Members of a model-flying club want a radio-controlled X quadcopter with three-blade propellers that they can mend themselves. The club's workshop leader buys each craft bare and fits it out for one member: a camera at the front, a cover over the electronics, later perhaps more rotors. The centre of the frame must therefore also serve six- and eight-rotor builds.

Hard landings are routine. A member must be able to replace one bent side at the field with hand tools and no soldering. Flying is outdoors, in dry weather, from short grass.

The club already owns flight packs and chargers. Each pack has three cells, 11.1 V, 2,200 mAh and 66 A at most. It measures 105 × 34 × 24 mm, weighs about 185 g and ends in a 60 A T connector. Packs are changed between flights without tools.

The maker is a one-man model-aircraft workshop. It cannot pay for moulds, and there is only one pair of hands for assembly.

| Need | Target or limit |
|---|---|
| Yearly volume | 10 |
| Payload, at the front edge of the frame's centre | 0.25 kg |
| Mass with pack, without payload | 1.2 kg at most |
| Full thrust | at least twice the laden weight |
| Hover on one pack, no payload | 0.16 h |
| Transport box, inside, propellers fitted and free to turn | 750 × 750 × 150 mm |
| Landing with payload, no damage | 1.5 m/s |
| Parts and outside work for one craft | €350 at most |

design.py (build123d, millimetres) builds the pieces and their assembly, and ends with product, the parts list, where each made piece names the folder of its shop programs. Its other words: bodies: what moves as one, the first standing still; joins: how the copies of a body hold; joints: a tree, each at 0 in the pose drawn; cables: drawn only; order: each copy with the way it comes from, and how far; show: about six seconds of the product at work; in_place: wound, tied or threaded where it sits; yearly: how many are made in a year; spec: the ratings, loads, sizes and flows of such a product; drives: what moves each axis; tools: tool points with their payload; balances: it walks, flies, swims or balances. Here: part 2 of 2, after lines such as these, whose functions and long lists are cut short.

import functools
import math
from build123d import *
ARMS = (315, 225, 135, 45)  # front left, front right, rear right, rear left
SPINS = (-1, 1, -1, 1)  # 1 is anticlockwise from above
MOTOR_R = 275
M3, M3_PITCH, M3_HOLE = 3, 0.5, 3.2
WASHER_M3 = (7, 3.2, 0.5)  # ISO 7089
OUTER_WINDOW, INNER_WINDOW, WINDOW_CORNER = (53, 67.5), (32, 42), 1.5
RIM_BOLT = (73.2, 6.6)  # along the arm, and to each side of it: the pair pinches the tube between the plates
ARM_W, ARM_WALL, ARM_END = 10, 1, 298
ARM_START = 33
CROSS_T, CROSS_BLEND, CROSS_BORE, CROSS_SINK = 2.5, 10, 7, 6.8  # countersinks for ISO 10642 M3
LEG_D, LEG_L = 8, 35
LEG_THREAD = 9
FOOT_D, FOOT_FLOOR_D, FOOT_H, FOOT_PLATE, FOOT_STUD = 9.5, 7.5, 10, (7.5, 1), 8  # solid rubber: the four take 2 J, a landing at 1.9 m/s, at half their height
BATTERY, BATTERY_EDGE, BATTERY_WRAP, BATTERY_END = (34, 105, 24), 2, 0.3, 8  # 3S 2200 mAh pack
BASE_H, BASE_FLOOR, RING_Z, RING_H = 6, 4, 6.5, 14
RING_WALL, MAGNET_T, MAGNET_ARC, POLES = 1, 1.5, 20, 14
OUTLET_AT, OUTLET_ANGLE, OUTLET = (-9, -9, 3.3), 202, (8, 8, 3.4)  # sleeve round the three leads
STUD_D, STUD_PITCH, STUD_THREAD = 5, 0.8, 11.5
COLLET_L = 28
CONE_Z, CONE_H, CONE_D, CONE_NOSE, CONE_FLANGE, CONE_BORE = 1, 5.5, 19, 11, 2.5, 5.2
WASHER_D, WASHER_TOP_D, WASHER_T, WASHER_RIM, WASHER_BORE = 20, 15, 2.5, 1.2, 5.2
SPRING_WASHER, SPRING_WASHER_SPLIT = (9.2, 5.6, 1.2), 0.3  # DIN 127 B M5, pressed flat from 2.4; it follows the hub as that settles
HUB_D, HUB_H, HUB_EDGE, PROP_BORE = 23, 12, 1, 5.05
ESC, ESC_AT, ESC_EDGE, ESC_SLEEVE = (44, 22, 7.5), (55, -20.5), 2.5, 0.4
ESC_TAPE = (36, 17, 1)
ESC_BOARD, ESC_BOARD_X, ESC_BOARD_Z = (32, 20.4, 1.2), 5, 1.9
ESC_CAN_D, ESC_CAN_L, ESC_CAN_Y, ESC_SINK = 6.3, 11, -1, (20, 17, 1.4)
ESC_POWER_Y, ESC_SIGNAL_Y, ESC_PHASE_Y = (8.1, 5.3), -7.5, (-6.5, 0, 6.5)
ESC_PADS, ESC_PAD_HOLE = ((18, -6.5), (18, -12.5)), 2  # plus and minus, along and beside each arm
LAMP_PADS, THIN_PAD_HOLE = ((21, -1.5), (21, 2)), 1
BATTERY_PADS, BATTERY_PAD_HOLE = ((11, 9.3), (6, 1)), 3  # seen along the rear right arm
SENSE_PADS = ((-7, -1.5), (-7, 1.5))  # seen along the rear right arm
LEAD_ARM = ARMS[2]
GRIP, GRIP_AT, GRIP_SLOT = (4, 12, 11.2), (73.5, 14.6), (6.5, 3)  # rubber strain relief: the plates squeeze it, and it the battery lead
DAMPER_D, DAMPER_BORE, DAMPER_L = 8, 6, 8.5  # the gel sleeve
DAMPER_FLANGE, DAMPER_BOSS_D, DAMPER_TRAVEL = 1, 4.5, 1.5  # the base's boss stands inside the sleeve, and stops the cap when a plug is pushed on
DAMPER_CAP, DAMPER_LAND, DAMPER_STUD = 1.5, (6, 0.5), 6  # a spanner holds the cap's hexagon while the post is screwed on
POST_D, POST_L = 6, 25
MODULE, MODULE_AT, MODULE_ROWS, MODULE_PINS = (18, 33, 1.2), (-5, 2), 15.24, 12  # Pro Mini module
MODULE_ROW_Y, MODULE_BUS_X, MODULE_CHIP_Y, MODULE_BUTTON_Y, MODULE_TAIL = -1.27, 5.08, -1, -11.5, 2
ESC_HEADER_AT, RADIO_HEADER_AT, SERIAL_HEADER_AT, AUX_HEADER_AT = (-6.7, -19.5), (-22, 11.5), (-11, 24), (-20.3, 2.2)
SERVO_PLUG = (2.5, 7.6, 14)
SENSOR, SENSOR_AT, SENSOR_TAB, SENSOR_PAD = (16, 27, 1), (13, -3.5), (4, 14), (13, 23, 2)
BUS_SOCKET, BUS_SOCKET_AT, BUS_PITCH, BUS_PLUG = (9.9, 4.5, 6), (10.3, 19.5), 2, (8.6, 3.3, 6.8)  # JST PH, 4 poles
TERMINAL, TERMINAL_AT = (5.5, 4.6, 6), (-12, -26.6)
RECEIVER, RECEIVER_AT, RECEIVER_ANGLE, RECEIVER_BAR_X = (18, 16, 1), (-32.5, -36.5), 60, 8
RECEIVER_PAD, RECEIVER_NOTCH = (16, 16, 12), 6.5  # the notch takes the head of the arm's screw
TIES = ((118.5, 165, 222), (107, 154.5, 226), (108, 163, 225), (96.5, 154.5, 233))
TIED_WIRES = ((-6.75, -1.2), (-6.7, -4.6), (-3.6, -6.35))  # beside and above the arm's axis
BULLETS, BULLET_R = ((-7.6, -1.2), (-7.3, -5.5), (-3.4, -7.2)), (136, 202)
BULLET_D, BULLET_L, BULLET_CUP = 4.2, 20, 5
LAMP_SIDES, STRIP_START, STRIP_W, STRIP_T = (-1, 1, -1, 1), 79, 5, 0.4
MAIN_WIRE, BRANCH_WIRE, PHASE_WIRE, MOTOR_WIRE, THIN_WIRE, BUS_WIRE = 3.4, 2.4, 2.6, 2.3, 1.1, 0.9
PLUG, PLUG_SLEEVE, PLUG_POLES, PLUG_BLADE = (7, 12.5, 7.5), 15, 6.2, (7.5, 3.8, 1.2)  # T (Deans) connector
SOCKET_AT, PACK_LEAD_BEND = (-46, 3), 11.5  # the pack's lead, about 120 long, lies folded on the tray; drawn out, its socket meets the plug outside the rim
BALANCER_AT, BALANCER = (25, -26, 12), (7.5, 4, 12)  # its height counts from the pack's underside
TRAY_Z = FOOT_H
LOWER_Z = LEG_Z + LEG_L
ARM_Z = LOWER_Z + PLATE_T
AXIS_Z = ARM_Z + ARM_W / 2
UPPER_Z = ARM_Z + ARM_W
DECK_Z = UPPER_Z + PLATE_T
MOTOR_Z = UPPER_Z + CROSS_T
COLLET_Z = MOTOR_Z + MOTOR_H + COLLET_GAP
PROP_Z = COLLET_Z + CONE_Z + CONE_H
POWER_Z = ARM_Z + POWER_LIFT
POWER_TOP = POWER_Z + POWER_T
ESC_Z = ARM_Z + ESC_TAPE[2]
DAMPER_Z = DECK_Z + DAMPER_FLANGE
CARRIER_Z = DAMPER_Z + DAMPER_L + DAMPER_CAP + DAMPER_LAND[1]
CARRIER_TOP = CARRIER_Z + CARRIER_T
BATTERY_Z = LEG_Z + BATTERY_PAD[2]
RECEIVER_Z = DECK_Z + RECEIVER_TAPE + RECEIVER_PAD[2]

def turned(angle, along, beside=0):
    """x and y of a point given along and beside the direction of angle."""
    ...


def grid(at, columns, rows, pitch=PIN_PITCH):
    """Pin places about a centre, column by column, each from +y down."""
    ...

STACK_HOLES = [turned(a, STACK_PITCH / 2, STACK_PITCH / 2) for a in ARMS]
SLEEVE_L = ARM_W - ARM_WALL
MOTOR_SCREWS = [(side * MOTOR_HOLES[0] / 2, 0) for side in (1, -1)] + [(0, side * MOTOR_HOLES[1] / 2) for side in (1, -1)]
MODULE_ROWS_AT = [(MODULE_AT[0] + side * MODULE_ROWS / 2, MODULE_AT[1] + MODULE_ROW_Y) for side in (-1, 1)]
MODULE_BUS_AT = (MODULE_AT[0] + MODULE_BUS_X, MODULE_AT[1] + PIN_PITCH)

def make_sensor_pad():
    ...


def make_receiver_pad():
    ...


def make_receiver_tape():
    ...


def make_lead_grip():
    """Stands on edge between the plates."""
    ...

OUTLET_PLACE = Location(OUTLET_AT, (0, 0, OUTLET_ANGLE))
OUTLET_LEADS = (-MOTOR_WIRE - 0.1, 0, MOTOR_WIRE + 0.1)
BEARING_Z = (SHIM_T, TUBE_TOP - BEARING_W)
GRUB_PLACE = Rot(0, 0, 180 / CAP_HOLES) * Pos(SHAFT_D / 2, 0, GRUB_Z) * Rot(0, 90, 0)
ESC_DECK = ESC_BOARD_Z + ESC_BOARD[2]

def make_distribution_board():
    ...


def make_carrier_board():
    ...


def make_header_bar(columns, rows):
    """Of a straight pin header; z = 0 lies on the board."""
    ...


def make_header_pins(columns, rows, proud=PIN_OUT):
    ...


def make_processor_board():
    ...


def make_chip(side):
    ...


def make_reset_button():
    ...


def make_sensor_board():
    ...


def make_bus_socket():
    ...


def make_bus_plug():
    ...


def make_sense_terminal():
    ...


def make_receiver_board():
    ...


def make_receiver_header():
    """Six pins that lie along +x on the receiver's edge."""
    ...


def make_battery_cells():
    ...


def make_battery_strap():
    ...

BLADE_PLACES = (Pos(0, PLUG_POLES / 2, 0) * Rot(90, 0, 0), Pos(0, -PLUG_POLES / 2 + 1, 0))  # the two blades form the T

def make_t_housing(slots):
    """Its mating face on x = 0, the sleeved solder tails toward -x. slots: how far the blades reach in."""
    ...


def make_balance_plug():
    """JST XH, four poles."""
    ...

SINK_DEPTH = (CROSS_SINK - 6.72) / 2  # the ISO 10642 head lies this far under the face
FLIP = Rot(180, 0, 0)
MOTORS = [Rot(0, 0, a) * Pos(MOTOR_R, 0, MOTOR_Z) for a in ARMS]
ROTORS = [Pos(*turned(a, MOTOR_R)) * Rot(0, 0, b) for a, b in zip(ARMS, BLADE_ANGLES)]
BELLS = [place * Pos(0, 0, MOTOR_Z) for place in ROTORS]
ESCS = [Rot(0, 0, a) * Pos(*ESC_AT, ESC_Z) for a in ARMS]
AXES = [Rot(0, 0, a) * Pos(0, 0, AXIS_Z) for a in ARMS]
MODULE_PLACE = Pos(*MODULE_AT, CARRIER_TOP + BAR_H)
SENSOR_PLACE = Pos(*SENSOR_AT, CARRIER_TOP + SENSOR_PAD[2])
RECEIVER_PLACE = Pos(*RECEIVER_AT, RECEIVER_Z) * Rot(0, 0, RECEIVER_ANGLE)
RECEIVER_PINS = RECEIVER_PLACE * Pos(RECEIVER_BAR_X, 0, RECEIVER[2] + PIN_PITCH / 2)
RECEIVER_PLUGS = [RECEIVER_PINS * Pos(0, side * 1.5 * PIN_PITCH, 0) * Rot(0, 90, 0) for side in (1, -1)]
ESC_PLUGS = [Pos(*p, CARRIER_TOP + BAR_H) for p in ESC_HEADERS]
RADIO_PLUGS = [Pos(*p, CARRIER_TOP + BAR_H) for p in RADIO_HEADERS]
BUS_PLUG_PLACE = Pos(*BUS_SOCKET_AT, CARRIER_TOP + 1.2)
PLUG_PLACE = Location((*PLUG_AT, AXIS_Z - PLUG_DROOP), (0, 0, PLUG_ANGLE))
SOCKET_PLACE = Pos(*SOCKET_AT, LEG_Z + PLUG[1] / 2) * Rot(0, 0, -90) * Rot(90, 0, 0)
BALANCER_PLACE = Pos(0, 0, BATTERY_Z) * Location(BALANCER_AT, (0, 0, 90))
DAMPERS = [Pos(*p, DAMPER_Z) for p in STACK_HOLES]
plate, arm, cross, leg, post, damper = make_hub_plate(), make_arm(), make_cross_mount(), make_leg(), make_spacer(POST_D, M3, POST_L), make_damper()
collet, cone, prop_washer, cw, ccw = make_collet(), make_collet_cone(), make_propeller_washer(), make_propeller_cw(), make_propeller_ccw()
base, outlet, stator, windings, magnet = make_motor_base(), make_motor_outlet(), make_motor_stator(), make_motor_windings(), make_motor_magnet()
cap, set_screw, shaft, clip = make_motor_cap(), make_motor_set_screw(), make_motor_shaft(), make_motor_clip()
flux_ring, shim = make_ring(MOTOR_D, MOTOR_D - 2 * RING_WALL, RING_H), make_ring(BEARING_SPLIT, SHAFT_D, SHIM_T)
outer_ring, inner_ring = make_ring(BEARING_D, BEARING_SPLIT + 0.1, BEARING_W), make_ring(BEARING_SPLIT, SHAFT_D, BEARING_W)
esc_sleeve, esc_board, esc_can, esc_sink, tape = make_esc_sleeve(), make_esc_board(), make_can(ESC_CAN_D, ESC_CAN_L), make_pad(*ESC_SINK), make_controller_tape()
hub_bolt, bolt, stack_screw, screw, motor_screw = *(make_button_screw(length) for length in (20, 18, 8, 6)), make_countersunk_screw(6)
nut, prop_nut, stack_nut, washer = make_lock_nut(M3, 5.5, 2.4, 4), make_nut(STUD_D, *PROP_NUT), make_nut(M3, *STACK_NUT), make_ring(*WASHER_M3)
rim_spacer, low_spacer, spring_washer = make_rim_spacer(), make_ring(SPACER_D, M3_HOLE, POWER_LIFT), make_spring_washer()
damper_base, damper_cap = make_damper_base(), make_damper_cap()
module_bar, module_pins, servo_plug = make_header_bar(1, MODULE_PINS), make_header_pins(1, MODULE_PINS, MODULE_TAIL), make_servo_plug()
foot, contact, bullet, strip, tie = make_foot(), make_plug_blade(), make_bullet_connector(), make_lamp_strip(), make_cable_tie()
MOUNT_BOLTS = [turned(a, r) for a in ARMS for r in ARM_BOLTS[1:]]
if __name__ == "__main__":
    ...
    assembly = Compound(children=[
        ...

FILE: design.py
        Pos(0, (BATTERY_END - BATTERY_WRAP) / 2, BATTERY_Z + BATTERY_WRAP) * make_battery_cells(),  # Battery cells-1
        Pos(0, 0, TRAY_Z) * make_battery_strap(),  # Battery strap-1
        SOCKET_PLACE * make_t_housing(PLUG_BLADE[0] + 0.5),  # Battery socket-1
        BALANCER_PLACE * make_balance_plug(),  # Balance plug-1
        PLUG_PLACE * make_t_housing(PLUG[0] + 3),  # Power plug-1
        *[PLUG_PLACE * place * contact for place in BLADE_PLACES],  # Plug blade
        Rot(0, 0, LEAD_ARM) * Pos(GRIP_AT[0] - GRIP[0] / 2, GRIP_AT[1], AXIS_Z) * Plane.YZ.location * make_lead_grip(),  # Lead grip-1
        *[Pos(*p, ARM_Z) * low_spacer for p in STACK_HOLES],  # Lower spacer
        Pos(0, 0, POWER_Z) * make_distribution_board(),  # Distribution board-1
        *[Pos(*p, POWER_TOP) * stack_nut for p in STACK_HOLES],  # Stack nut
        *[place * Pos(0, 0, -ESC_TAPE[2]) * tape for place in ESCS],  # Controller tape
        *[place * esc_sleeve for place in ESCS],  # Speed controller sleeve
        *[place * esc_board for place in ESCS],  # Speed controller board
        *[place * Pos(ESC_BOARD_X, 0, ESC[2] - ESC_SLEEVE - ESC_SINK[2]) * esc_sink for place in ESCS],  # Speed controller heat plate
        *[place * Pos(ESC_BOARD_X - ESC_BOARD[0] / 2, ESC_CAN_Y, ESC_SLEEVE + ESC_CAN_D / 2) * Rot(0, -90, 0) * esc_can for place in ESCS],  # Speed controller capacitor
        *[Pos(*p, LOWER_Z) * FLIP * stack_screw for p in STACK_HOLES],  # Stack screw
        *[Pos(*p, UPPER_Z) * FLIP * screw for p in STACK_HOLES],  # Damper screw
        *[place * damper_base for place in DAMPERS],  # Damper base
        *[place * damper for place in DAMPERS],  # Damper
        *[place * damper_cap for place in DAMPERS],  # Damper cap
        Pos(0, 0, CARRIER_Z) * make_carrier_board(),  # Carrier board-1
        *[Pos(*p, CARRIER_TOP) * post for p in STACK_HOLES],  # Cover post
        *[Pos(*p, CARRIER_TOP) * module_bar for p in MODULE_ROWS_AT],  # Module header bar
        *[Pos(*p, CARRIER_TOP) * module_pins for p in MODULE_ROWS_AT],  # Module header pins
        Pos(*MODULE_BUS_AT, CARRIER_TOP) * make_header_bar(1, 2),  # Bus header bar-1
        Pos(*MODULE_BUS_AT, CARRIER_TOP) * make_header_pins(1, 2, MODULE_TAIL),  # Bus header pins-1
        MODULE_PLACE * make_processor_board(),  # Processor board-1
        MODULE_PLACE * Pos(-0.5, MODULE_CHIP_Y, MODULE[2]) * Rot(0, 0, 45) * make_chip(7),  # Processor chip-1
        MODULE_PLACE * Pos(0, MODULE_BUTTON_Y, MODULE[2]) * make_reset_button(),  # Reset button-1
        Pos(*ESC_HEADER_AT, CARRIER_TOP) * make_header_bar(4, 3),  # Motor header bar-1
        Pos(*ESC_HEADER_AT, CARRIER_TOP) * make_header_pins(4, 3),  # Motor header pins-1
        Pos(*RADIO_HEADER_AT, CARRIER_TOP) * make_header_bar(2, 3),  # Radio header bar-1
        Pos(*RADIO_HEADER_AT, CARRIER_TOP) * make_header_pins(2, 3),  # Radio header pins-1
        Pos(*SERIAL_HEADER_AT, CARRIER_TOP) * make_header_bar(6, 1),  # Serial header bar-1
        Pos(*SERIAL_HEADER_AT, CARRIER_TOP) * make_header_pins(6, 1),  # Serial header pins-1
        Pos(*AUX_HEADER_AT, CARRIER_TOP) * make_header_bar(1, 4),  # Spare header bar-1
        Pos(*AUX_HEADER_AT, CARRIER_TOP) * make_header_pins(1, 4),  # Spare header pins-1
        Pos(*BUS_SOCKET_AT, CARRIER_TOP) * make_bus_socket(),  # Sensor socket-1
        BUS_PLUG_PLACE * make_bus_plug(),  # Sensor plug-1
        Pos(*TERMINAL_AT, CARRIER_TOP) * make_sense_terminal(),  # Sense terminal-1
        Pos(*SENSOR_AT, CARRIER_TOP) * make_sensor_pad(),  # Sensor pad-1
        SENSOR_PLACE * make_sensor_board(),  # Sensor board-1
        SENSOR_PLACE * Pos(-4, -3, SENSOR[2]) * make_chip(4),  # Gyro chip-1
        SENSOR_PLACE * Pos(1, 3, SENSOR[2]) * make_chip(3),  # Accelerometer chip-1
        RECEIVER_PLACE * Pos(0, 0, DECK_Z - RECEIVER_Z) * make_receiver_tape(),  # Receiver tape-1
        RECEIVER_PLACE * Pos(0, 0, -RECEIVER_PAD[2]) * make_receiver_pad(),  # Receiver pad-1
        RECEIVER_PLACE * make_receiver_board(),  # Receiver board-1
        RECEIVER_PLACE * Pos(0, -3.5, RECEIVER[2]) * make_chip(4.5),  # Receiver chip-1
        RECEIVER_PINS * make_receiver_header(),  # Receiver header-1
        *[place * servo_plug for place in ESC_PLUGS + RADIO_PLUGS + RECEIVER_PLUGS],  # Servo plug
        *[place * Pos(STRIP_START, ARM_W / 2 * side, (ARM_W - STRIP_W) / 2) * Rot(90 - 90 * side, 0, 0) * strip for place, side in zip(AXES, LAMP_SIDES)],  # Lamp strip
        *[place * Pos(r, *p) * Rot(0, 90, 0) * bullet for place in AXES for r in BULLET_R for p in BULLETS],  # Bullet connector
        *[place * Pos(r, 0, 0) * tie for place, row in zip(AXES, TIES) for r in row],  # Cable tie
        *[place * Pos(0, 0, -CROSS_T) * cross for place in MOTORS],  # Cross mount
        *[place * Pos(*p, SINK_DEPTH - CROSS_T) * FLIP * motor_screw for place in MOTORS for p in MOTOR_SCREWS],  # Motor screw
        *[Pos(*p, MOTOR_Z) * bolt for p in MOUNT_BOLTS],  # Mount bolt
        *[Pos(*p, ARM_Z) * FLIP * washer for p in MOUNT_BOLTS[::2]],  # Mount washer
        *[Pos(*p, ARM_Z - WASHER_M3[2]) * FLIP * nut for p in MOUNT_BOLTS[::2]],  # Mount nut
        *[place * base for place in MOTORS],  # Motor base
        *[place * OUTLET_PLACE * outlet for place in MOTORS],  # Motor lead sleeve
        *[place * stator for place in MOTORS],  # Motor stator
        *[place * windings for place in MOTORS],  # Motor windings
        *[place * Pos(0, 0, z) * outer_ring for place in MOTORS for z in BEARING_Z],  # Motor bearing outer ring
        *[place * Pos(0, 0, z) * inner_ring for place in BELLS for z in BEARING_Z],  # Motor bearing inner ring
        *[place * shaft for place in BELLS],  # Motor shaft
        *[place * shim for place in BELLS],  # Motor washer
        *[place * clip for place in BELLS],  # Motor clip
        *[place * cap for place in BELLS],  # Motor cap
        *[place * GRUB_PLACE * set_screw for place in BELLS],  # Motor set screw
        *[place * Pos(0, 0, RING_Z) * flux_ring for place in BELLS],  # Motor flux ring
        *[place * Rot(0, 0, k * 360 / POLES) * magnet for place in BELLS for k in range(POLES)],  # Motor magnet
        *[place * Pos(0, 0, COLLET_Z) * collet for place in ROTORS],  # Collet
        *[place * Pos(0, 0, COLLET_Z + CONE_Z) * cone for place in ROTORS],  # Collet cone
        *[place * Pos(0, 0, PROP_Z) * cw for place, spin in zip(ROTORS, SPINS) if spin < 0],  # Propeller CW
        *[place * Pos(0, 0, PROP_Z) * ccw for place, spin in zip(ROTORS, SPINS) if spin > 0],  # Propeller CCW
        *[place * Pos(0, 0, PROP_Z + HUB_H) * prop_washer for place in ROTORS],  # Propeller washer
        *[place * Pos(0, 0, PROP_Z + HUB_H + WASHER_T) * spring_washer for place in ROTORS],  # Spring washer
        *[place * Pos(0, 0, PROP_Z + HUB_H + WASHER_T + SPRING_WASHER[2]) * prop_nut for place in ROTORS],  # Propeller nut
    ])


# ---- Cables


def spot(place, x, y, z):
    return (place * Pos(x, y, z)).position


def way(place, x, y, z):
    return spot(place, x, y, z) - place.position


def headings(points, given):
    """A direction at each point: the given one, or the mean of the way in and the way out."""
    legs = [(b - a).normalized() for a, b in zip(points, points[1:])]
    found = [legs[0], *(a + b for a, b in zip(legs, legs[1:])), legs[-1]]
    return [Vector(given.get(k, given.get(k - len(points), d))).normalized() for k, d in enumerate(found)]


def wire(d, colour, points, given=None, place=Location()):
    points = [Vector(p) for p in points]
    rounded = lambda v: [round(c, 3) for c in v]
    return {"d": d, "finish": f"{colour} plastic",
            "through": [["frame", rounded(spot(place, *p)), rounded(way(place, *h))] for p, h in zip(points, headings(points, given or {}))]}


def ribbon(d, colours, points, given, first, last):
    """Wires side by side; first and last are the ways across the ribbon at its two ends, and it twists evenly between them."""
    points = [Vector(p) for p in points]
    ways, across = headings(points, given), [Vector(first)]
    for before, after in zip(ways, ways[1:]):
        across.append(across[-1] - (before + after) * (across[-1].dot(after) / (1 + before.dot(after))))
    twist = math.atan2(across[-1].cross(Vector(last)).dot(ways[-1]), across[-1].dot(Vector(last)))
    turns = [twist * min(max((k - 1) / (len(points) - 3), 0), 1) for k in range(len(points))]
    across = [a * math.cos(t) + w.cross(a) * math.sin(t) for a, w, t in zip(across, ways, turns)]
    return [wire(d, colour, [p + a * ((k - (len(colours) - 1) / 2) * d) for p, a in zip(points, across)], dict(enumerate(ways))) for k, colour in enumerate(colours)]


RED, BLACK, WHITE, YELLOW, BLUE, GREY = "#d0202c", "#1c1a1c", "#f2eef2", "#e8cf30", "#7f97d8", "#b9b7c0"
SERVO_COLOURS = (WHITE, RED, BLACK)
OUT, IN, RISE, FALL = (1, 0, 0), (-1, 0, 0), (0, 0, 1), (0, 0, -1)
ESC_INLET = ESC_AT[0] + ESC_BOARD_X - ESC_BOARD[0] / 2 + 1  # the solder pads, along the arm
ESC_OUTLET = ESC_AT[0] + ESC_BOARD_X + ESC_BOARD[0] / 2 - 2
ESC_MOUTHS = (ESC_AT[0] - ESC[0] / 2, ESC_AT[0] + ESC[0] / 2)


def arm_wiring(k):
    """Supply of a speed controller, its three phases to the motor, and the lamps' feed. Heights count from the arm's axis."""
    place, ties, side, wires = AXES[k], TIES[k], LAMP_SIDES[k], []
    on_esc, on_board = ESC_Z + ESC_DECK - AXIS_Z, POWER_TOP - AXIS_Z
    for colour, pad, y in zip((RED, BLACK), ESC_PADS, ESC_POWER_Y):
        z = on_esc + BRANCH_WIRE / 2
        wires.append(wire(BRANCH_WIRE, colour, [(*pad, on_board + BRANCH_WIRE / 2), (ESC_MOUTHS[0], ESC_AT[1] + y, z), (ESC_INLET, ESC_AT[1] + y, z)], {1: OUT}, place))
    for colour, y, tied, bullet, lead in zip((YELLOW, RED, BLACK), ESC_PHASE_Y, TIED_WIRES, BULLETS, OUTLET_LEADS):
        cups = [[(r + s * (BULLET_L / 2 - depth), *bullet) for s in (-1, 1)] for r in BULLET_R for depth in (BULLET_CUP, 0)]
        level, start = dict.fromkeys(range(5), OUT), (ESC_OUTLET, ESC_AT[1] + y, on_esc + PHASE_WIRE / 2)
        slant = (tied[0] - start[1]) / (ties[0] - ESC_OUTLET)
        under = [((ESC_OUTLET + ties[0]) / 2 + 2, tied[0] - 5.5, tied[1] + 1.2)] if tied[0] > -ARM_W / 2 else []
        wires.append(wire(PHASE_WIRE, BLUE, [start, *under, (ties[0], *tied), cups[1][0], cups[0][0]], {0: (1, 0.5 * slant, 0.1 * len(under)), -3: OUT, -2: OUT}, place))
        wires.append(wire(PHASE_WIRE, BLACK, [cups[0][1], cups[1][1], (ties[1], *tied), cups[3][0], cups[2][0]], level, place))
        outlet = Pos(MOTOR_R, 0, MOTOR_Z - AXIS_Z) * OUTLET_PLACE
        mouth, inward = spot(outlet, OUTLET[0], lead, 0), way(outlet, -1, 0, 0)
        clear = (ties[2] + 10, tied[0] - 2 - (lead + MOTOR_WIRE) * 0.5, tied[1] + 1.5 * (tied[0] < -ARM_W / 2))
        wires.append(wire(MOTOR_WIRE, colour, [cups[2][1], cups[3][1], (ties[2], *tied), clear, mouth, spot(outlet, 0, lead, 0)], {1: OUT, 2: OUT, 4: inward}, place))
    for colour, pad, z in zip((RED, BLACK), LAMP_PADS, (ARM_W / 2 - 1.3, ARM_W / 2 - STRIP_W + 1.3)):
        near, round_bolt = side * (ARM_W / 2 + STRIP_T + THIN_WIRE / 2), side * (RIM_BOLT[1] + M3 / 2 + 0.7)
        wires.append(wire(THIN_WIRE, colour, [(*pad, on_board + THIN_WIRE / 2), (ARM_START - 1, near, z), (RIM_BOLT[0] - 10, near, z), (RIM_BOLT[0], round_bolt, z),
                                              (STRIP_START + 3.5, near, z)], dict.fromkeys(range(5), OUT), place))
    return wires


SIGNAL_WAYS = (  # from each plug on the carrier board, round its front edge and down into the hub
    ((-3.6, -25, 35), (-4.4, -30.5, 31), (0.5, -35, 22), (6, -36, 12), (3, -40, 4.5), (-5, -42, 3.5), (-11, -39.5, 2), (-11.5, -34.5, -1.5), (-6, -33.5, -5)),
    ((-6.1, -25, 35), (-6.9, -31, 31), (-3, -36.5, 22), (1, -40, 13), (-3, -44.5, 7), (-11, -44.5, 5), (-16.5, -38, 2.5), (-15, -31.5, -3.5), (-9, -24.5, -4.2),
     (-4, -10, -3.8), (-9, 3, -3.4), (-20, 8, -3.3), (-30.5, 6.8, -3.8)),
    ((-8.6, -25, 35), (-9.4, -31.5, 31), (-6.5, -37, 21), (-7, -40, 12), (-14, -41, 8.5), (-19, -34, 6), (-15, -22, 4.5), (-6, -10, 3.5), (0, -1, -0.5), (6, 12, -3.7),
     (8.5, 27, -5)),
    ((-11.1, -25, 35), (-12, -31.5, 30.5), (-10.5, -36, 20), (-9.5, -35.5, 9.5), (-6.5, -23, 4), (8, -18.5, 3.5), (22, -19, 3.5), (31, -19.5, 0), (34.5, -13, -5), (35, -6, -6.7)),
)
RADIO_WAYS = (  # from the receiver over the carrier board
    ((-22, -11.5, 22), (-19, -7, 27), (-17.5, -1, 33), (-20.5, 6, 37)),
    ((-16.3, -14.5, 20.5), (-14, -4, 26.5), (-9.5, 11, 31), (-9, 21.5, 32), (-13, 27, 33), (-18.5, 24.5, 35), (-20.5, 17.5, 36)),
)
BUS_WAY = ((13, 15, 26), (18, 7, 25), (18.5, -2, 20))
AERIALS = (((-47, -48, 11), (-54, -54.5, 3)), ((-22, -52, 12), (-9, -59, 3)))


def on_deck(points):
    """The heights of these ways count from the top of the upper plate."""
    return [(x, y, DECK_Z + z) for x, y, z in points]


def hub_wiring():
    wires, place, on_board = [], AXES[2], POWER_TOP - AXIS_Z
    for side, colour, pad in zip((1, -1), (RED, BLACK), BATTERY_PADS):
        y, off = GRIP_AT[1] + side * (MAIN_WIRE + 0.1) / 2, side * (MAIN_WIRE + 0.1) / 2
        inside = [spot(place, *p) for p in ((*pad, on_board + MAIN_WIRE / 2), (26, y - 3.5, 0.8), (50, y - 1.5, 0.3), (GRIP_AT[0], y, 0), (90, y + 5.5, -1))]
        tail = [spot(PLUG_PLACE, x, off, 0) for x in (-PLUG[0] - PLUG_SLEEVE, -PLUG[0] - 3)]
        wires.append(wire(MAIN_WIRE, colour, inside + tail, {3: way(place, 1, 0, 0), 5: way(PLUG_PLACE, 1, 0, 0)}))
    tail = [spot(SOCKET_PLACE, x, 0, 0) for x in (-PLUG[0] - PLUG_SLEEVE, -PLUG[0] - 3)]
    bend = [tail[0] + Vector(PACK_LEAD_BEND, 0) + Vector(turned(a, PACK_LEAD_BEND)) for a in range(0, 180, 30)]
    outlet = [(-BATTERY[0] / 2, (BATTERY_END - BATTERY[1]) / 2, BATTERY_Z + BATTERY[2] / 2), (bend[0].X, -BATTERY[1] / 3, BATTERY_Z + BATTERY[2] / 2)]
    wires += ribbon(MAIN_WIRE, (BLACK, RED), outlet + bend + tail, {0: (-1, 0.8, 0), 1: (0, 1, 0), 2: (0, 1, 0), -2: (0, -1, 0)}, RISE, RISE)
    wires += ribbon(THIN_WIRE, (RED, YELLOW, WHITE, BLACK), [(BATTERY[0] / 2, (BATTERY_END - BATTERY[1]) / 2, BALANCER_PLACE.position.Z), spot(BALANCER_PLACE, -12, 0, 0),
                                                             spot(BALANCER_PLACE, -BALANCER[0] / 2, 0, 0), spot(BALANCER_PLACE, -0.8, 0, 0)], {0: OUT, 1: (0, 1, 0)}, RISE, RISE)
    ends = lambda plug: [spot(plug, 0, 0, SERVO_PLUG[2] - depth) for depth in (2, 0)]
    for plug, axis, middle in zip(ESC_PLUGS, AXES, SIGNAL_WAYS):
        pads = [spot(axis, x, ESC_AT[1] + ESC_SIGNAL_Y, ESC_Z + ESC_DECK + THIN_WIRE / 2 - AXIS_Z) for x in (ESC_MOUTHS[0], ESC_INLET)]
        wires += ribbon(THIN_WIRE, SERVO_COLOURS, [*ends(plug), *on_deck(middle), *pads], {1: RISE, -2: way(axis, 1, 0, 0)}, (0, -1, 0), way(axis, 0, 1, 0))
    for source, plug, middle in zip(RECEIVER_PLUGS, RADIO_PLUGS, RADIO_WAYS):
        wires += ribbon(THIN_WIRE, SERVO_COLOURS, [*ends(source), *on_deck(middle), *ends(plug)[::-1]], {1: way(source, 0, 0, 1), -2: FALL}, way(source, 0, -1, 0), (0, -1, 0))
    bus = [spot(BUS_PLUG_PLACE, 0, 0, BUS_PLUG[2] - depth) for depth in (1.5, 0)]
    wires += ribbon(BUS_WIRE, (RED, RED, RED, BLACK), [*bus, *on_deck(BUS_WAY), spot(SENSOR_PLACE, 4, -4.5, SENSOR[2] + BUS_WIRE / 2)],
                    {1: RISE, -1: (-0.2, -1, 0)}, OUT, (1, -0.2, 0))
    for colour, (x, y), pad in zip((RED, BLACK), grid(TERMINAL_AT, 2, 1), SENSE_PADS):
        z, end = CARRIER_TOP + 2, spot(place, *pad, on_board + THIN_WIRE / 2)
        wires.append(wire(THIN_WIRE, colour, [(x, y, z), (x, y - 4, z), (x, y - 8, z - 3.8), (x, y - 4, z - 7.4), *on_deck(((x + 3, y + 12, 7), (end.X - 5, end.Y - 1.5, 6), (end.X, end.Y, -1))), end],
                          {1: (0, -1, 0), 2: FALL, 3: (0, 1, 0), 6: FALL}))
    for y, tip in zip((RECEIVER[1] / 2 - 1, 1 - RECEIVER[1] / 2), AERIALS):
        wires.append(wire(BUS_WIRE, GREY, [spot(RECEIVER_PLACE, 1 - RECEIVER[0] / 2, y, RECEIVER[2] + BUS_WIRE / 2), *on_deck(tip)], {0: way(RECEIVER_PLACE, -1, min(y, 0), 0)}))
    return wires


# ---- The product


def copies(name, count, first=1):
    return [f"{name}-{k}" for k in range(first, first + count)]


def of_rotor(k, parts):
    return [c for name, count in parts for c in copies(name, count, k * count + 1)]


def thread(male, d, pitch, start, end):
    return {"male": male, "d": d, "pitch": pitch, "from": list(start), "to": list(end)}


def tapped(start, end):
    return thread(False, M3, M3_PITCH, (0, 0, start), (0, 0, end))


def made(folder, material, finish):
    return {"folder": folder, "material": material, "finish": finish}


def bought(name, material, finish, grams, **more):
    return {"bought": name, "material": material, "finish": finish, "grams": grams, **more}


def header(name, unit, pins, pin_grams=0.04):
    return {f"{name} bar": bought(unit, "pbt, glass-filled", "black plastic", round(0.02 * pins, 2)),
            f"{name} pins": bought(unit, "brass, gold flash", "gold", round(pin_grams * pins, 2))}


def put(names, side=(0, 0, 1), travel=30):
    return {"put": [names] if isinstance(names, str) else names, "from": [round(v, 4) for v in side], "travel": travel}


MOTOR = "brushless outrunner motor 2212, 850 KV, 11.1 V 15 A, shaft 3.17"
CONTROLLER = "brushless speed controller 20 A (25 A burst), 2-3S, 5 V 2 A BEC, low-voltage and 110 C cut-off"
PACK = "lithium polymer pack 3S 11.1 V 2200 mAh 30C"
PROCESSOR = "Pro Mini processor module with pin headers, ATmega328P, 5 V 16 MHz"
SENSORS = "three-axis gyro and accelerometer board, I2C, 5 V"
RADIO = "2.4 GHz four-channel receiver, 5 V, with failsafe"
FOOT = "rubber foot with stud 9.5 x 10, M3 x 8, 65 Shore A"
GEL_MOUNT = "silicone gel vibration mount 8 x 11.5, M3 stud and tapped hole, 0.4 N/mm, with travel stop"
PROP_ADAPTER = "collet propeller adapter, 3.17 shaft to M5 stud, with serrated seat"
PROPELLER = "moulded three-blade propeller 260 x 127, bore 5, glass-filled nylon"
T_PLUG = "T (Deans) plug, 2 poles, 60 A, sleeved"
LAMINATE = "FR4"  # glass-epoxy without copper, under a black mask
ORANGE, BLACK_PLASTIC, BRIGHT = "#d9761a paint", "black plastic", "aluminium"
FIXED = (("Motor base", 1), ("Motor lead sleeve", 1), ("Motor stator", 1), ("Motor windings", 1), ("Motor bearing outer ring", 2))
BELL = (("Motor shaft", 1), ("Motor bearing inner ring", 2), ("Motor washer", 1), ("Motor clip", 1), ("Motor cap", 1), ("Motor set screw", 1),
        ("Motor flux ring", 1), ("Motor magnet", POLES))
ADAPTER = (("Collet", 1), ("Collet cone", 1), ("Propeller washer", 1), ("Spring washer", 1), ("Propeller nut", 1))
DAMPER_PARTS = (("Damper base", 1), ("Damper", 1), ("Damper cap", 1))
ESC_PARTS = (("Speed controller sleeve", 1), ("Speed controller board", 1), ("Speed controller heat plate", 1), ("Speed controller capacitor", 1))
PROPELLERS = ("Propeller CW-1", "Propeller CCW-1", "Propeller CW-2", "Propeller CCW-2")
ROTOR_NAMES = ("front left rotor", "front right rotor", "rear right rotor", "rear left rotor")
MODULE_PARTS = ["Processor board-1", "Processor chip-1", "Reset button-1", *copies("Module header bar", 2), "Bus header bar-1"]
MODULE_LEGS = [*copies("Module header pins", 2), "Bus header pins-1"]
HEADERS = ("Motor header", "Radio header", "Serial header", "Spare header")
SOLDERED = [f"{name} pins-1" for name in HEADERS] + ["Sensor socket-1", "Sense terminal-1"]
BELOW = (0, 0, -1)


def flight(*steps):
    angles, show = [0] * 4, []
    for seconds, turns in steps:
        angles = [a + 360 * t for a, t in zip(angles, turns)]
        show.append({"move": dict(zip(ROTOR_NAMES, angles)), "seconds": seconds, "steady": True})
    return show


product = {
    "name": "Home-built X quadcopter with three-blade propellers",
    "yearly": 10,
    "pieces": {
        "Hub plate": made("hub_plate", LAMINATE, BLACK_PLASTIC),
        "Arm": made("arm", "aluminium 6063-T6", BRIGHT),
        "Battery tray": made("battery_tray", LAMINATE, BLACK_PLASTIC),
        "Distribution board": made("distribution_board", "FR4", "green plastic"),
        "Carrier board": made("carrier_board", "FR4", "#9ba56f plastic"),
        "Battery pad": made("battery_pad", "foam", "black rubber"),
        "Controller tape": made("controller_tape", "foam", "black rubber"),
        "Sensor pad": made("sensor_pad", "foam", "black rubber"),
        "Receiver pad": made("receiver_pad", "foam", "black rubber"),
        "Lead grip": made("lead_grip", "rubber", "black rubber"),
        "Propeller CW": bought(f"{PROPELLER}, clockwise", "PA6-GF30", "#1d1b1e plastic", 26.3),
        "Propeller CCW": bought(f"{PROPELLER}, anticlockwise", "PA6-GF30", "#1d1b1e plastic", 26.3),
        "Collet": bought(PROP_ADAPTER, "aluminium 7075-T6", BRIGHT, 1.3, threads=[thread(True, STUD_D, STUD_PITCH, (0, 0, COLLET_L - STUD_THREAD), (0, 0, COLLET_L))]),
        "Collet cone": bought(PROP_ADAPTER, "aluminium 6061-T6", BRIGHT, 2.9),
        "Propeller washer": bought("propeller washer 20 x 5.2 x 2.5, crowned, aluminium", "aluminium 6061-T6", BRIGHT, 1.7),
        "Cross mount": bought("cross mount for a 16 x 19 motor base, ears on a 37 circle, as sold with the motor", "aluminium 6061-T6", BRIGHT, 3.3),
        "Hub bolt": {"bought": "ISO7380 M3x20", "finish": "blackened steel"},
        "Plate screw": {"bought": "ISO7380 M3x6", "finish": "blackened steel"},
        "Damper screw": {"bought": "ISO7380 M3x6", "finish": "blackened steel"},
        "Stack screw": {"bought": "ISO7380 M3x8", "finish": "blackened steel"},
        "Mount bolt": {"bought": "ISO7380 M3x18", "finish": "blackened steel"},
        "Motor screw": {"bought": "ISO10642 M3x6"},
        "Hub washer": {"bought": "ISO7089 M3"},
        "Mount washer": {"bought": "ISO7089 M3"},
        "Hub nut": {"bought": "ISO10511 M3"},
        "Mount nut": {"bought": "ISO10511 M3"},
        "Stack nut": {"bought": "ISO4035 M3"},
        "Propeller nut": {"bought": "ISO4032 M5"},
        "Spring washer": bought("spring lock washer M5, DIN 127 B, 5.1 x 9.2 x 1.2", "zinc steel", "zinc steel", 0.364),
        "Arm sleeve": bought("aluminium round spacer M3 x 9, plain, outside 5", "aluminium", BRIGHT, 0.28),
        "Root sleeve": bought("steel round spacer M3 x 9, threaded, outside 5", "steel", "zinc steel", 0.9, threads=[tapped(0, SLEEVE_L)]),
        "Rim spacer": bought("hexagon standoff M3 x 10, tapped through, 5.5 across flats, aluminium", "aluminium", "black anodised", 0.52, threads=[tapped(0, ARM_W)]),
        "Lower spacer": bought("round spacer M3 x 2, bore 3.2, outside 6, nylon", "pa6", BLACK_PLASTIC, 0.05),
        "Cover post": bought("aluminium round spacer M3 x 25, threaded, outside 6", "aluminium", "black anodised", 1.51, threads=[tapped(0, POST_L)]),
        "Leg": bought("aluminium round standoff M3 x 35, female-female, outside 8", "aluminium", "black anodised", 4.4,
                      threads=[tapped(0, LEG_THREAD), tapped(LEG_L, LEG_L - LEG_THREAD)]),
        "Foot": bought(FOOT, "rubber", "black rubber", 0.6),
        "Foot stud": bought(FOOT, "zinc steel", "zinc steel", 0.8, threads=[thread(True, M3, M3_PITCH, (0, 0, 0), (0, 0, FOOT_STUD))]),
        "Damper": bought(GEL_MOUNT, "silicone gel, 40 Shore 00", "black rubber", 0.2),
        "Damper base": bought(GEL_MOUNT, "aluminium", "black anodised", 0.3, threads=[tapped(-DAMPER_FLANGE, DAMPER_L - DAMPER_TRAVEL)]),
        "Damper cap": bought(GEL_MOUNT, "aluminium", "black anodised", 0.38,
                             threads=[thread(True, M3, M3_PITCH, (0, 0, CARRIER_Z - DAMPER_Z), (0, 0, CARRIER_Z - DAMPER_Z + DAMPER_STUD))]),
        "Receiver tape": bought("self-adhesive hook-and-loop tape, 16 wide, both halves", "nylon", "black fabric", 0.2),
        "Cable tie": bought("cable tie 2.5 x 100, nylon, 80 N", "pa66", BLACK_PLASTIC, 0.3, flexible=True),
        "Battery strap": bought("hook-and-loop battery strap 20 x 200", "fabric", "black fabric", 3, flexible=True),
        "Battery wrap": bought(PACK, "PVC", "#27324f plastic", 14),
        "Battery cells": bought(PACK, "lithium polymer", BRIGHT, 164),
        "Battery socket": bought("T (Deans) socket, 2 poles, 60 A, sleeved", "pa66 and brass", "#7a1c1c plastic", 4),
        "Balance plug": bought("JST XH plug, 4 poles", "pa66", "white plastic", 0.5),
        "Power plug": bought(T_PLUG, "pa66", "#35272c plastic", 2.5),
        "Plug blade": bought(T_PLUG, "brass", "brass", 0.7),
        "Bullet connector": bought("3.5 mm bullet connector pair, 40 A, in heat-shrink sleeve", "brass", BLACK_PLASTIC, 1.1),
        "Lamp strip": bought("self-adhesive LED strip 12 V 0.7 W, 9 lamps", "polyimide", "white plastic", 1.5),

        "Motor base": bought(MOTOR, "aluminium", ORANGE, 5.5, threads=[thread(False, M3, M3_PITCH, (*p, 0), (*p, BASE_FLOOR)) for p in MOTOR_SCREWS]),
        "Motor lead sleeve": bought(MOTOR, "polyolefin", "dark grey plastic", 0.1),
        "Motor stator": bought(MOTOR, "electrical steel", "blackened steel", 12),
        "Motor windings": bought(MOTOR, "copper", "copper", 8),
        "Motor bearing outer ring": bought(MOTOR, "bearing steel", "steel", 0.65),
        "Motor bearing inner ring": bought(MOTOR, "bearing steel", "steel", 0.25),
        "Motor shaft": bought(MOTOR, "hardened steel", "steel", 2.5),
        "Motor washer": bought(MOTOR, "brass", "brass", 0.02),
        "Motor clip": bought(MOTOR, "spring steel", "blackened steel", 0.09),
        "Motor cap": bought(MOTOR, "aluminium", ORANGE, 3.8),
        "Motor set screw": bought(MOTOR, "steel", "blackened steel", 0.1),
        "Motor flux ring": bought(MOTOR, "steel", "chrome", 9.3),
        "Motor magnet": bought(MOTOR, "neodymium", "nickel", 0.55),
        "Speed controller sleeve": bought(CONTROLLER, "PVC", "#f1e98c plastic", 1.3),
        "Speed controller board": bought(CONTROLLER, "FR4", "green plastic", 14),
        "Speed controller heat plate": bought(CONTROLLER, "aluminium", BRIGHT, 1.3),
        "Speed controller capacitor": bought(CONTROLLER, "aluminium", BLACK_PLASTIC, 0.8),
        "Processor board": bought(PROCESSOR, "FR4", "#2a5f9e plastic", 1.6),
        "Processor chip": bought(PROCESSOR, "epoxy", "dark grey plastic", 0.15),
        "Reset button": bought(PROCESSOR, "stainless steel", "steel", 0.1),
        "Sensor board": bought(SENSORS, "FR4", "#55b078 plastic", 2),
        "Gyro chip": bought(SENSORS, "epoxy", "dark grey plastic", 0.1),
        "Accelerometer chip": bought(SENSORS, "epoxy", "dark grey plastic", 0.05),
        "Receiver board": bought(RADIO, "FR4", "#5d968c plastic", 1.8),
        "Receiver chip": bought(RADIO, "epoxy", "dark grey plastic", 0.1),
        "Receiver header": bought(RADIO, "pbt and brass", BLACK_PLASTIC, 0.4),
        **header("Module header", PROCESSOR, MODULE_PINS, 0.026),
        **header("Bus header", PROCESSOR, 2, 0.026),
        **header("Motor header", "breakaway pin strip, 2.54 mm pitch, cut to 4 x 3", 12),
        **header("Radio header", "breakaway pin strip, 2.54 mm pitch, cut to 2 x 3", 6),
        **header("Serial header", "breakaway pin strip, 2.54 mm pitch, cut to 1 x 6", 6),
        **header("Spare header", "breakaway pin strip, 2.54 mm pitch, cut to 1 x 4", 4),
        "Sensor socket": bought("JST PH board socket, 4 poles", "pa66 and brass", "white plastic", 0.3),
        "Sensor plug": bought("JST PH plug, 4 poles", "pa66", "#5a2a2a plastic", 0.2),
        "Sense terminal": bought("screw terminal block, 2 poles, 2.54 mm pitch", "pa66 and brass", "#55b08c plastic", 0.6),
        "Servo plug": bought("JR servo plug, 3 poles, 2.54 mm pitch", "pbt and brass", BLACK_PLASTIC, 0.5),
    },
    "bodies": {"frame": ["Hub plate-1"], **{name: of_rotor(k, BELL + ADAPTER) + [PROPELLERS[k]] for k, name in enumerate(ROTOR_NAMES)}},
    "joins": [
        # The propeller nut draws the collet's four jaws into the cone; no screw crosses the slits
        *[[f"Collet-{k}", f"Motor shaft-{k}", "clamp"] for k in range(1, 5)],
        *[[f"Controller tape-{k}", other, "glue"] for k in range(1, 5) for other in ("Hub plate-1", f"Speed controller sleeve-{k}")],
        *[[f"Lamp strip-{k}", f"Arm-{k}", "glue"] for k in range(1, 5)],
        *[[f"Cable tie-{k + 1}", f"Arm-{k // 3 + 1}", "tie"] for k in range(12)],
        *[[name, "Carrier board-1", "solder"] for name in SOLDERED + MODULE_LEGS],
        *[[name, "Processor board-1", "solder"] for name in ["Processor chip-1", "Reset button-1", *MODULE_LEGS]],
        *[[plug, header, "press"] for plug, header in zip(copies("Servo plug", 8), ["Motor header pins-1"] * 4 + ["Radio header pins-1"] * 2 + ["Receiver header-1"] * 2)],
        *[[pins, pins.replace("pins", "bar"), "press"] for pins in SOLDERED[:len(HEADERS)] + MODULE_LEGS],
        ["Sensor plug-1", "Sensor socket-1", "press"],
        ["Gyro chip-1", "Sensor board-1", "solder"], ["Accelerometer chip-1", "Sensor board-1", "solder"],
        ["Sensor pad-1", "Carrier board-1", "glue"], ["Sensor pad-1", "Sensor board-1", "glue"],
        ["Receiver tape-1", "Hub plate-2", "glue"], ["Receiver pad-1", "Receiver tape-1", "glue"], ["Receiver pad-1", "Receiver board-1", "glue"],
        ["Lead grip-1", "Hub plate-1", "glue"], ["Battery pad-1", "Battery tray-1", "glue"],
        ["Battery strap-1", "Battery tray-1", "tie"], ["Battery strap-1", "Battery wrap-1", "tie"],
    ],
    "joints": [{"name": name, "type": "hinge", "on": "frame", "moves": name, "at": [*turned(a, MOTOR_R), MOTOR_Z], "axis": [0, 0, spin]}
               for name, a, spin in zip(ROTOR_NAMES, ARMS, SPINS)],
    # 850 rpm/V gives 11.2 mN m an ampere: 11 A lasting, 15 A at most. On a full pack the propeller takes those 15 A at 7300 rpm, and lifts 9.5 N.
    "drives": [{"joint": name, "by": [f"Motor stator-{k}", f"Motor flux ring-{k}"], "rated": 0.11, "peak": 0.16, "speed": 43800, "brake": False}
               for k, name in enumerate(ROTOR_NAMES, 1)],
    "tools": [{"on": "Hub plate-2", "at": [0, -OUTER_WINDOW[1], DECK_Z], "payload_kg": 0.25}],
    "balances": True,
    # Rails: 11.1 V from the 66 A pack, through the T connector (the only switch) and 14 AWG leads to the distribution board: 11 A in the hover, 50 A in bursts, where the flight controller caps the throttle.
    #   From there up to 15 A to each 20 A speed controller (18 AWG, unfused as on all such craft: a blown fuse is a crash), and 60 mA to each lamp strip; lamp and sense wires have resettable 200 mA fuses.
    #   5 V, 2 A from the front left speed controller, through its servo lead, to carrier board, processor, sensors and receiver.
    # Motors: three phases each, blue lead, bullets, extension, bullets, motor lead; set by D10, D9, D3 and D11 through the servo leads.
    # Sensors: gyro and accelerometer on I2C (A4, A5) by the four-wire lead; pack voltage on A3 by the sense pair and a divider.
    # Radio: throttle, roll, pitch and yaw on D2, D4, D5 and D6 by two servo leads. Buzzer on D8, status lamp on D13.
    # Pack: like all flight packs it has no protection board. The buzzer warns, the speed controllers cut back at 9 V, and it is charged outside on a balancing charger.
    # Stop: disarming or a lost signal stops all four motors within a second; pulling the T plug cuts the supply. The flight controller starts disarmed.
    "cables": [w for k in range(4) for w in arm_wiring(k)] + hub_wiring(),
    # M3 screws take 0.3 N m, with thread locker where they have no lock nut; feet and posts are turned tight by hand.
    # Each propeller is balanced to 0.5 g mm (0.08 N in the hover, near the arms' first mode), and goes on after its motor's direction is checked.
    # Its nut is spun down by the fingers, and takes 1.5 N m against the held propeller. All four are right-handed, as such adapters are sold: the serrated seat carries the drive, not the nut.
    # The battery lead is threaded through its grip, and all supply wires are soldered, before the upper plate goes on.
    # Everything in the hub is fast to the lower plate; for repairs the upper one lifts off with the flight controller on it.
    "order": [
        put("Hub plate-1"), put(copies("Stack screw", 4), BELOW), put(copies("Lower spacer", 4)), put("Distribution board-1"), put(copies("Stack nut", 4)),
        put(copies("Controller tape", 4)), *[put(of_rotor(k, ESC_PARTS)) for k in range(4)],
        put("Lead grip-1"), put(["Power plug-1", *copies("Plug blade", 2)]),
        *[step for k in range(1, 5) for step in (put(f"Arm-{k}"), put(f"Root sleeve-{k}"), put(f"Plate screw-{k}", BELOW))],
        *[step for k in range(1, 5) for step in (put(f"Rim spacer-{k}"), put(f"Plate screw-{k + 4}", BELOW))],
        {"group": "deck", "steps": [put("Hub plate-2"), *[step for k in range(4) for step in (put(of_rotor(k, DAMPER_PARTS)), put(f"Damper screw-{k + 1}", BELOW))]]},
        put("@deck"), put(copies("Plate screw", 8, 9)),
        put(copies("Hub bolt", 8)), put(copies("Hub washer", 4), BELOW), put(copies("Hub nut", 4), BELOW), put(copies("Leg", 4), BELOW),
        {"group": "flight controller", "steps": [
            put("Carrier board-1"), put(SOLDERED + [f"{name} bar-1" for name in HEADERS]), put(MODULE_PARTS + MODULE_LEGS),
            put("Sensor pad-1"), put(["Sensor board-1", "Gyro chip-1", "Accelerometer chip-1"]), put("Sensor plug-1")]},
        put("@flight controller"), put(copies("Cover post", 4)),
        {"group": "receiver", "steps": [put(["Receiver board-1", "Receiver chip-1", "Receiver header-1"]),
                                        *[put(plug, (*turned(RECEIVER_ANGLE, 1), 0)) for plug in copies("Servo plug", 2, 7)]]},
        put("Receiver tape-1"), put("Receiver pad-1"), put("@receiver"), *[put(plug) for plug in copies("Servo plug", 6)],
        put(copies("Arm sleeve", 8)),
        *[step for k in range(4) for step in (
            {"group": f"motor {k + 1}", "steps": [put(of_rotor(k, FIXED + BELL)), put(f"Cross mount-{k + 1}", BELOW), put(copies("Motor screw", 4, 4 * k + 1), BELOW)]},
            put(f"@motor {k + 1}"))],
        put(copies("Mount bolt", 8), travel=45), put(copies("Mount washer", 4), BELOW), put(copies("Mount nut", 4), BELOW), put(copies("Leg", 4, 5), BELOW),
        *[put(f"Lamp strip-{k + 1}", (*turned(ARMS[k], 0.5, LAMP_SIDES[k]), 0)) for k in range(4)],
        *[put([f"Bullet connector-{n}" for n in range(k, 25, 3)], BELOW) for k in (1, 2, 3)],
        {"put": copies("Cable tie", 12), "in_place": "tied"},
        {"group": "tray", "steps": [put("Battery tray-1"), put("Battery pad-1")]},
        put("@tray", BELOW), *[put([f"Foot-{k}", f"Foot stud-{k}"], BELOW) for k in range(1, 5)],
        put(["Battery wrap-1", "Battery cells-1"], (0, -1, 0), 140), put("Battery socket-1", (-1, 0, 0), 70), put("Balance plug-1", (0, -1, 0), 70),
        {"put": ["Battery strap-1"], "in_place": "tied"},
        put(copies("Collet", 4)), put(copies("Collet cone", 4)), put(list(PROPELLERS)),
        put(copies("Propeller washer", 4)), put(copies("Spring washer", 4)), put(copies("Propeller nut", 4)),
    ],
    "show": flight((1, (0.5, 0.5, 0.5, 0.5)), (1.2, (3, 3, 3, 3)), (1, (1.5, 1.5, 3, 3)), (1, (1.5, 3, 3, 1.5)), (1, (3, 1.5, 3, 1.5)), (1, (0.5, 0.5, 0.5, 0.5))),
    "spec": {"grams": 1070, "volts": 11.1, "watts": 120, "run_hours": 0.16,
             "loads": [{"on": name, "newtons": 10, "way": [0, 0, 1], "at": [*turned(a, MOTOR_R), PROP_Z + HUB_H]} for name, a in zip(PROPELLERS[:2], ARMS)]},
}
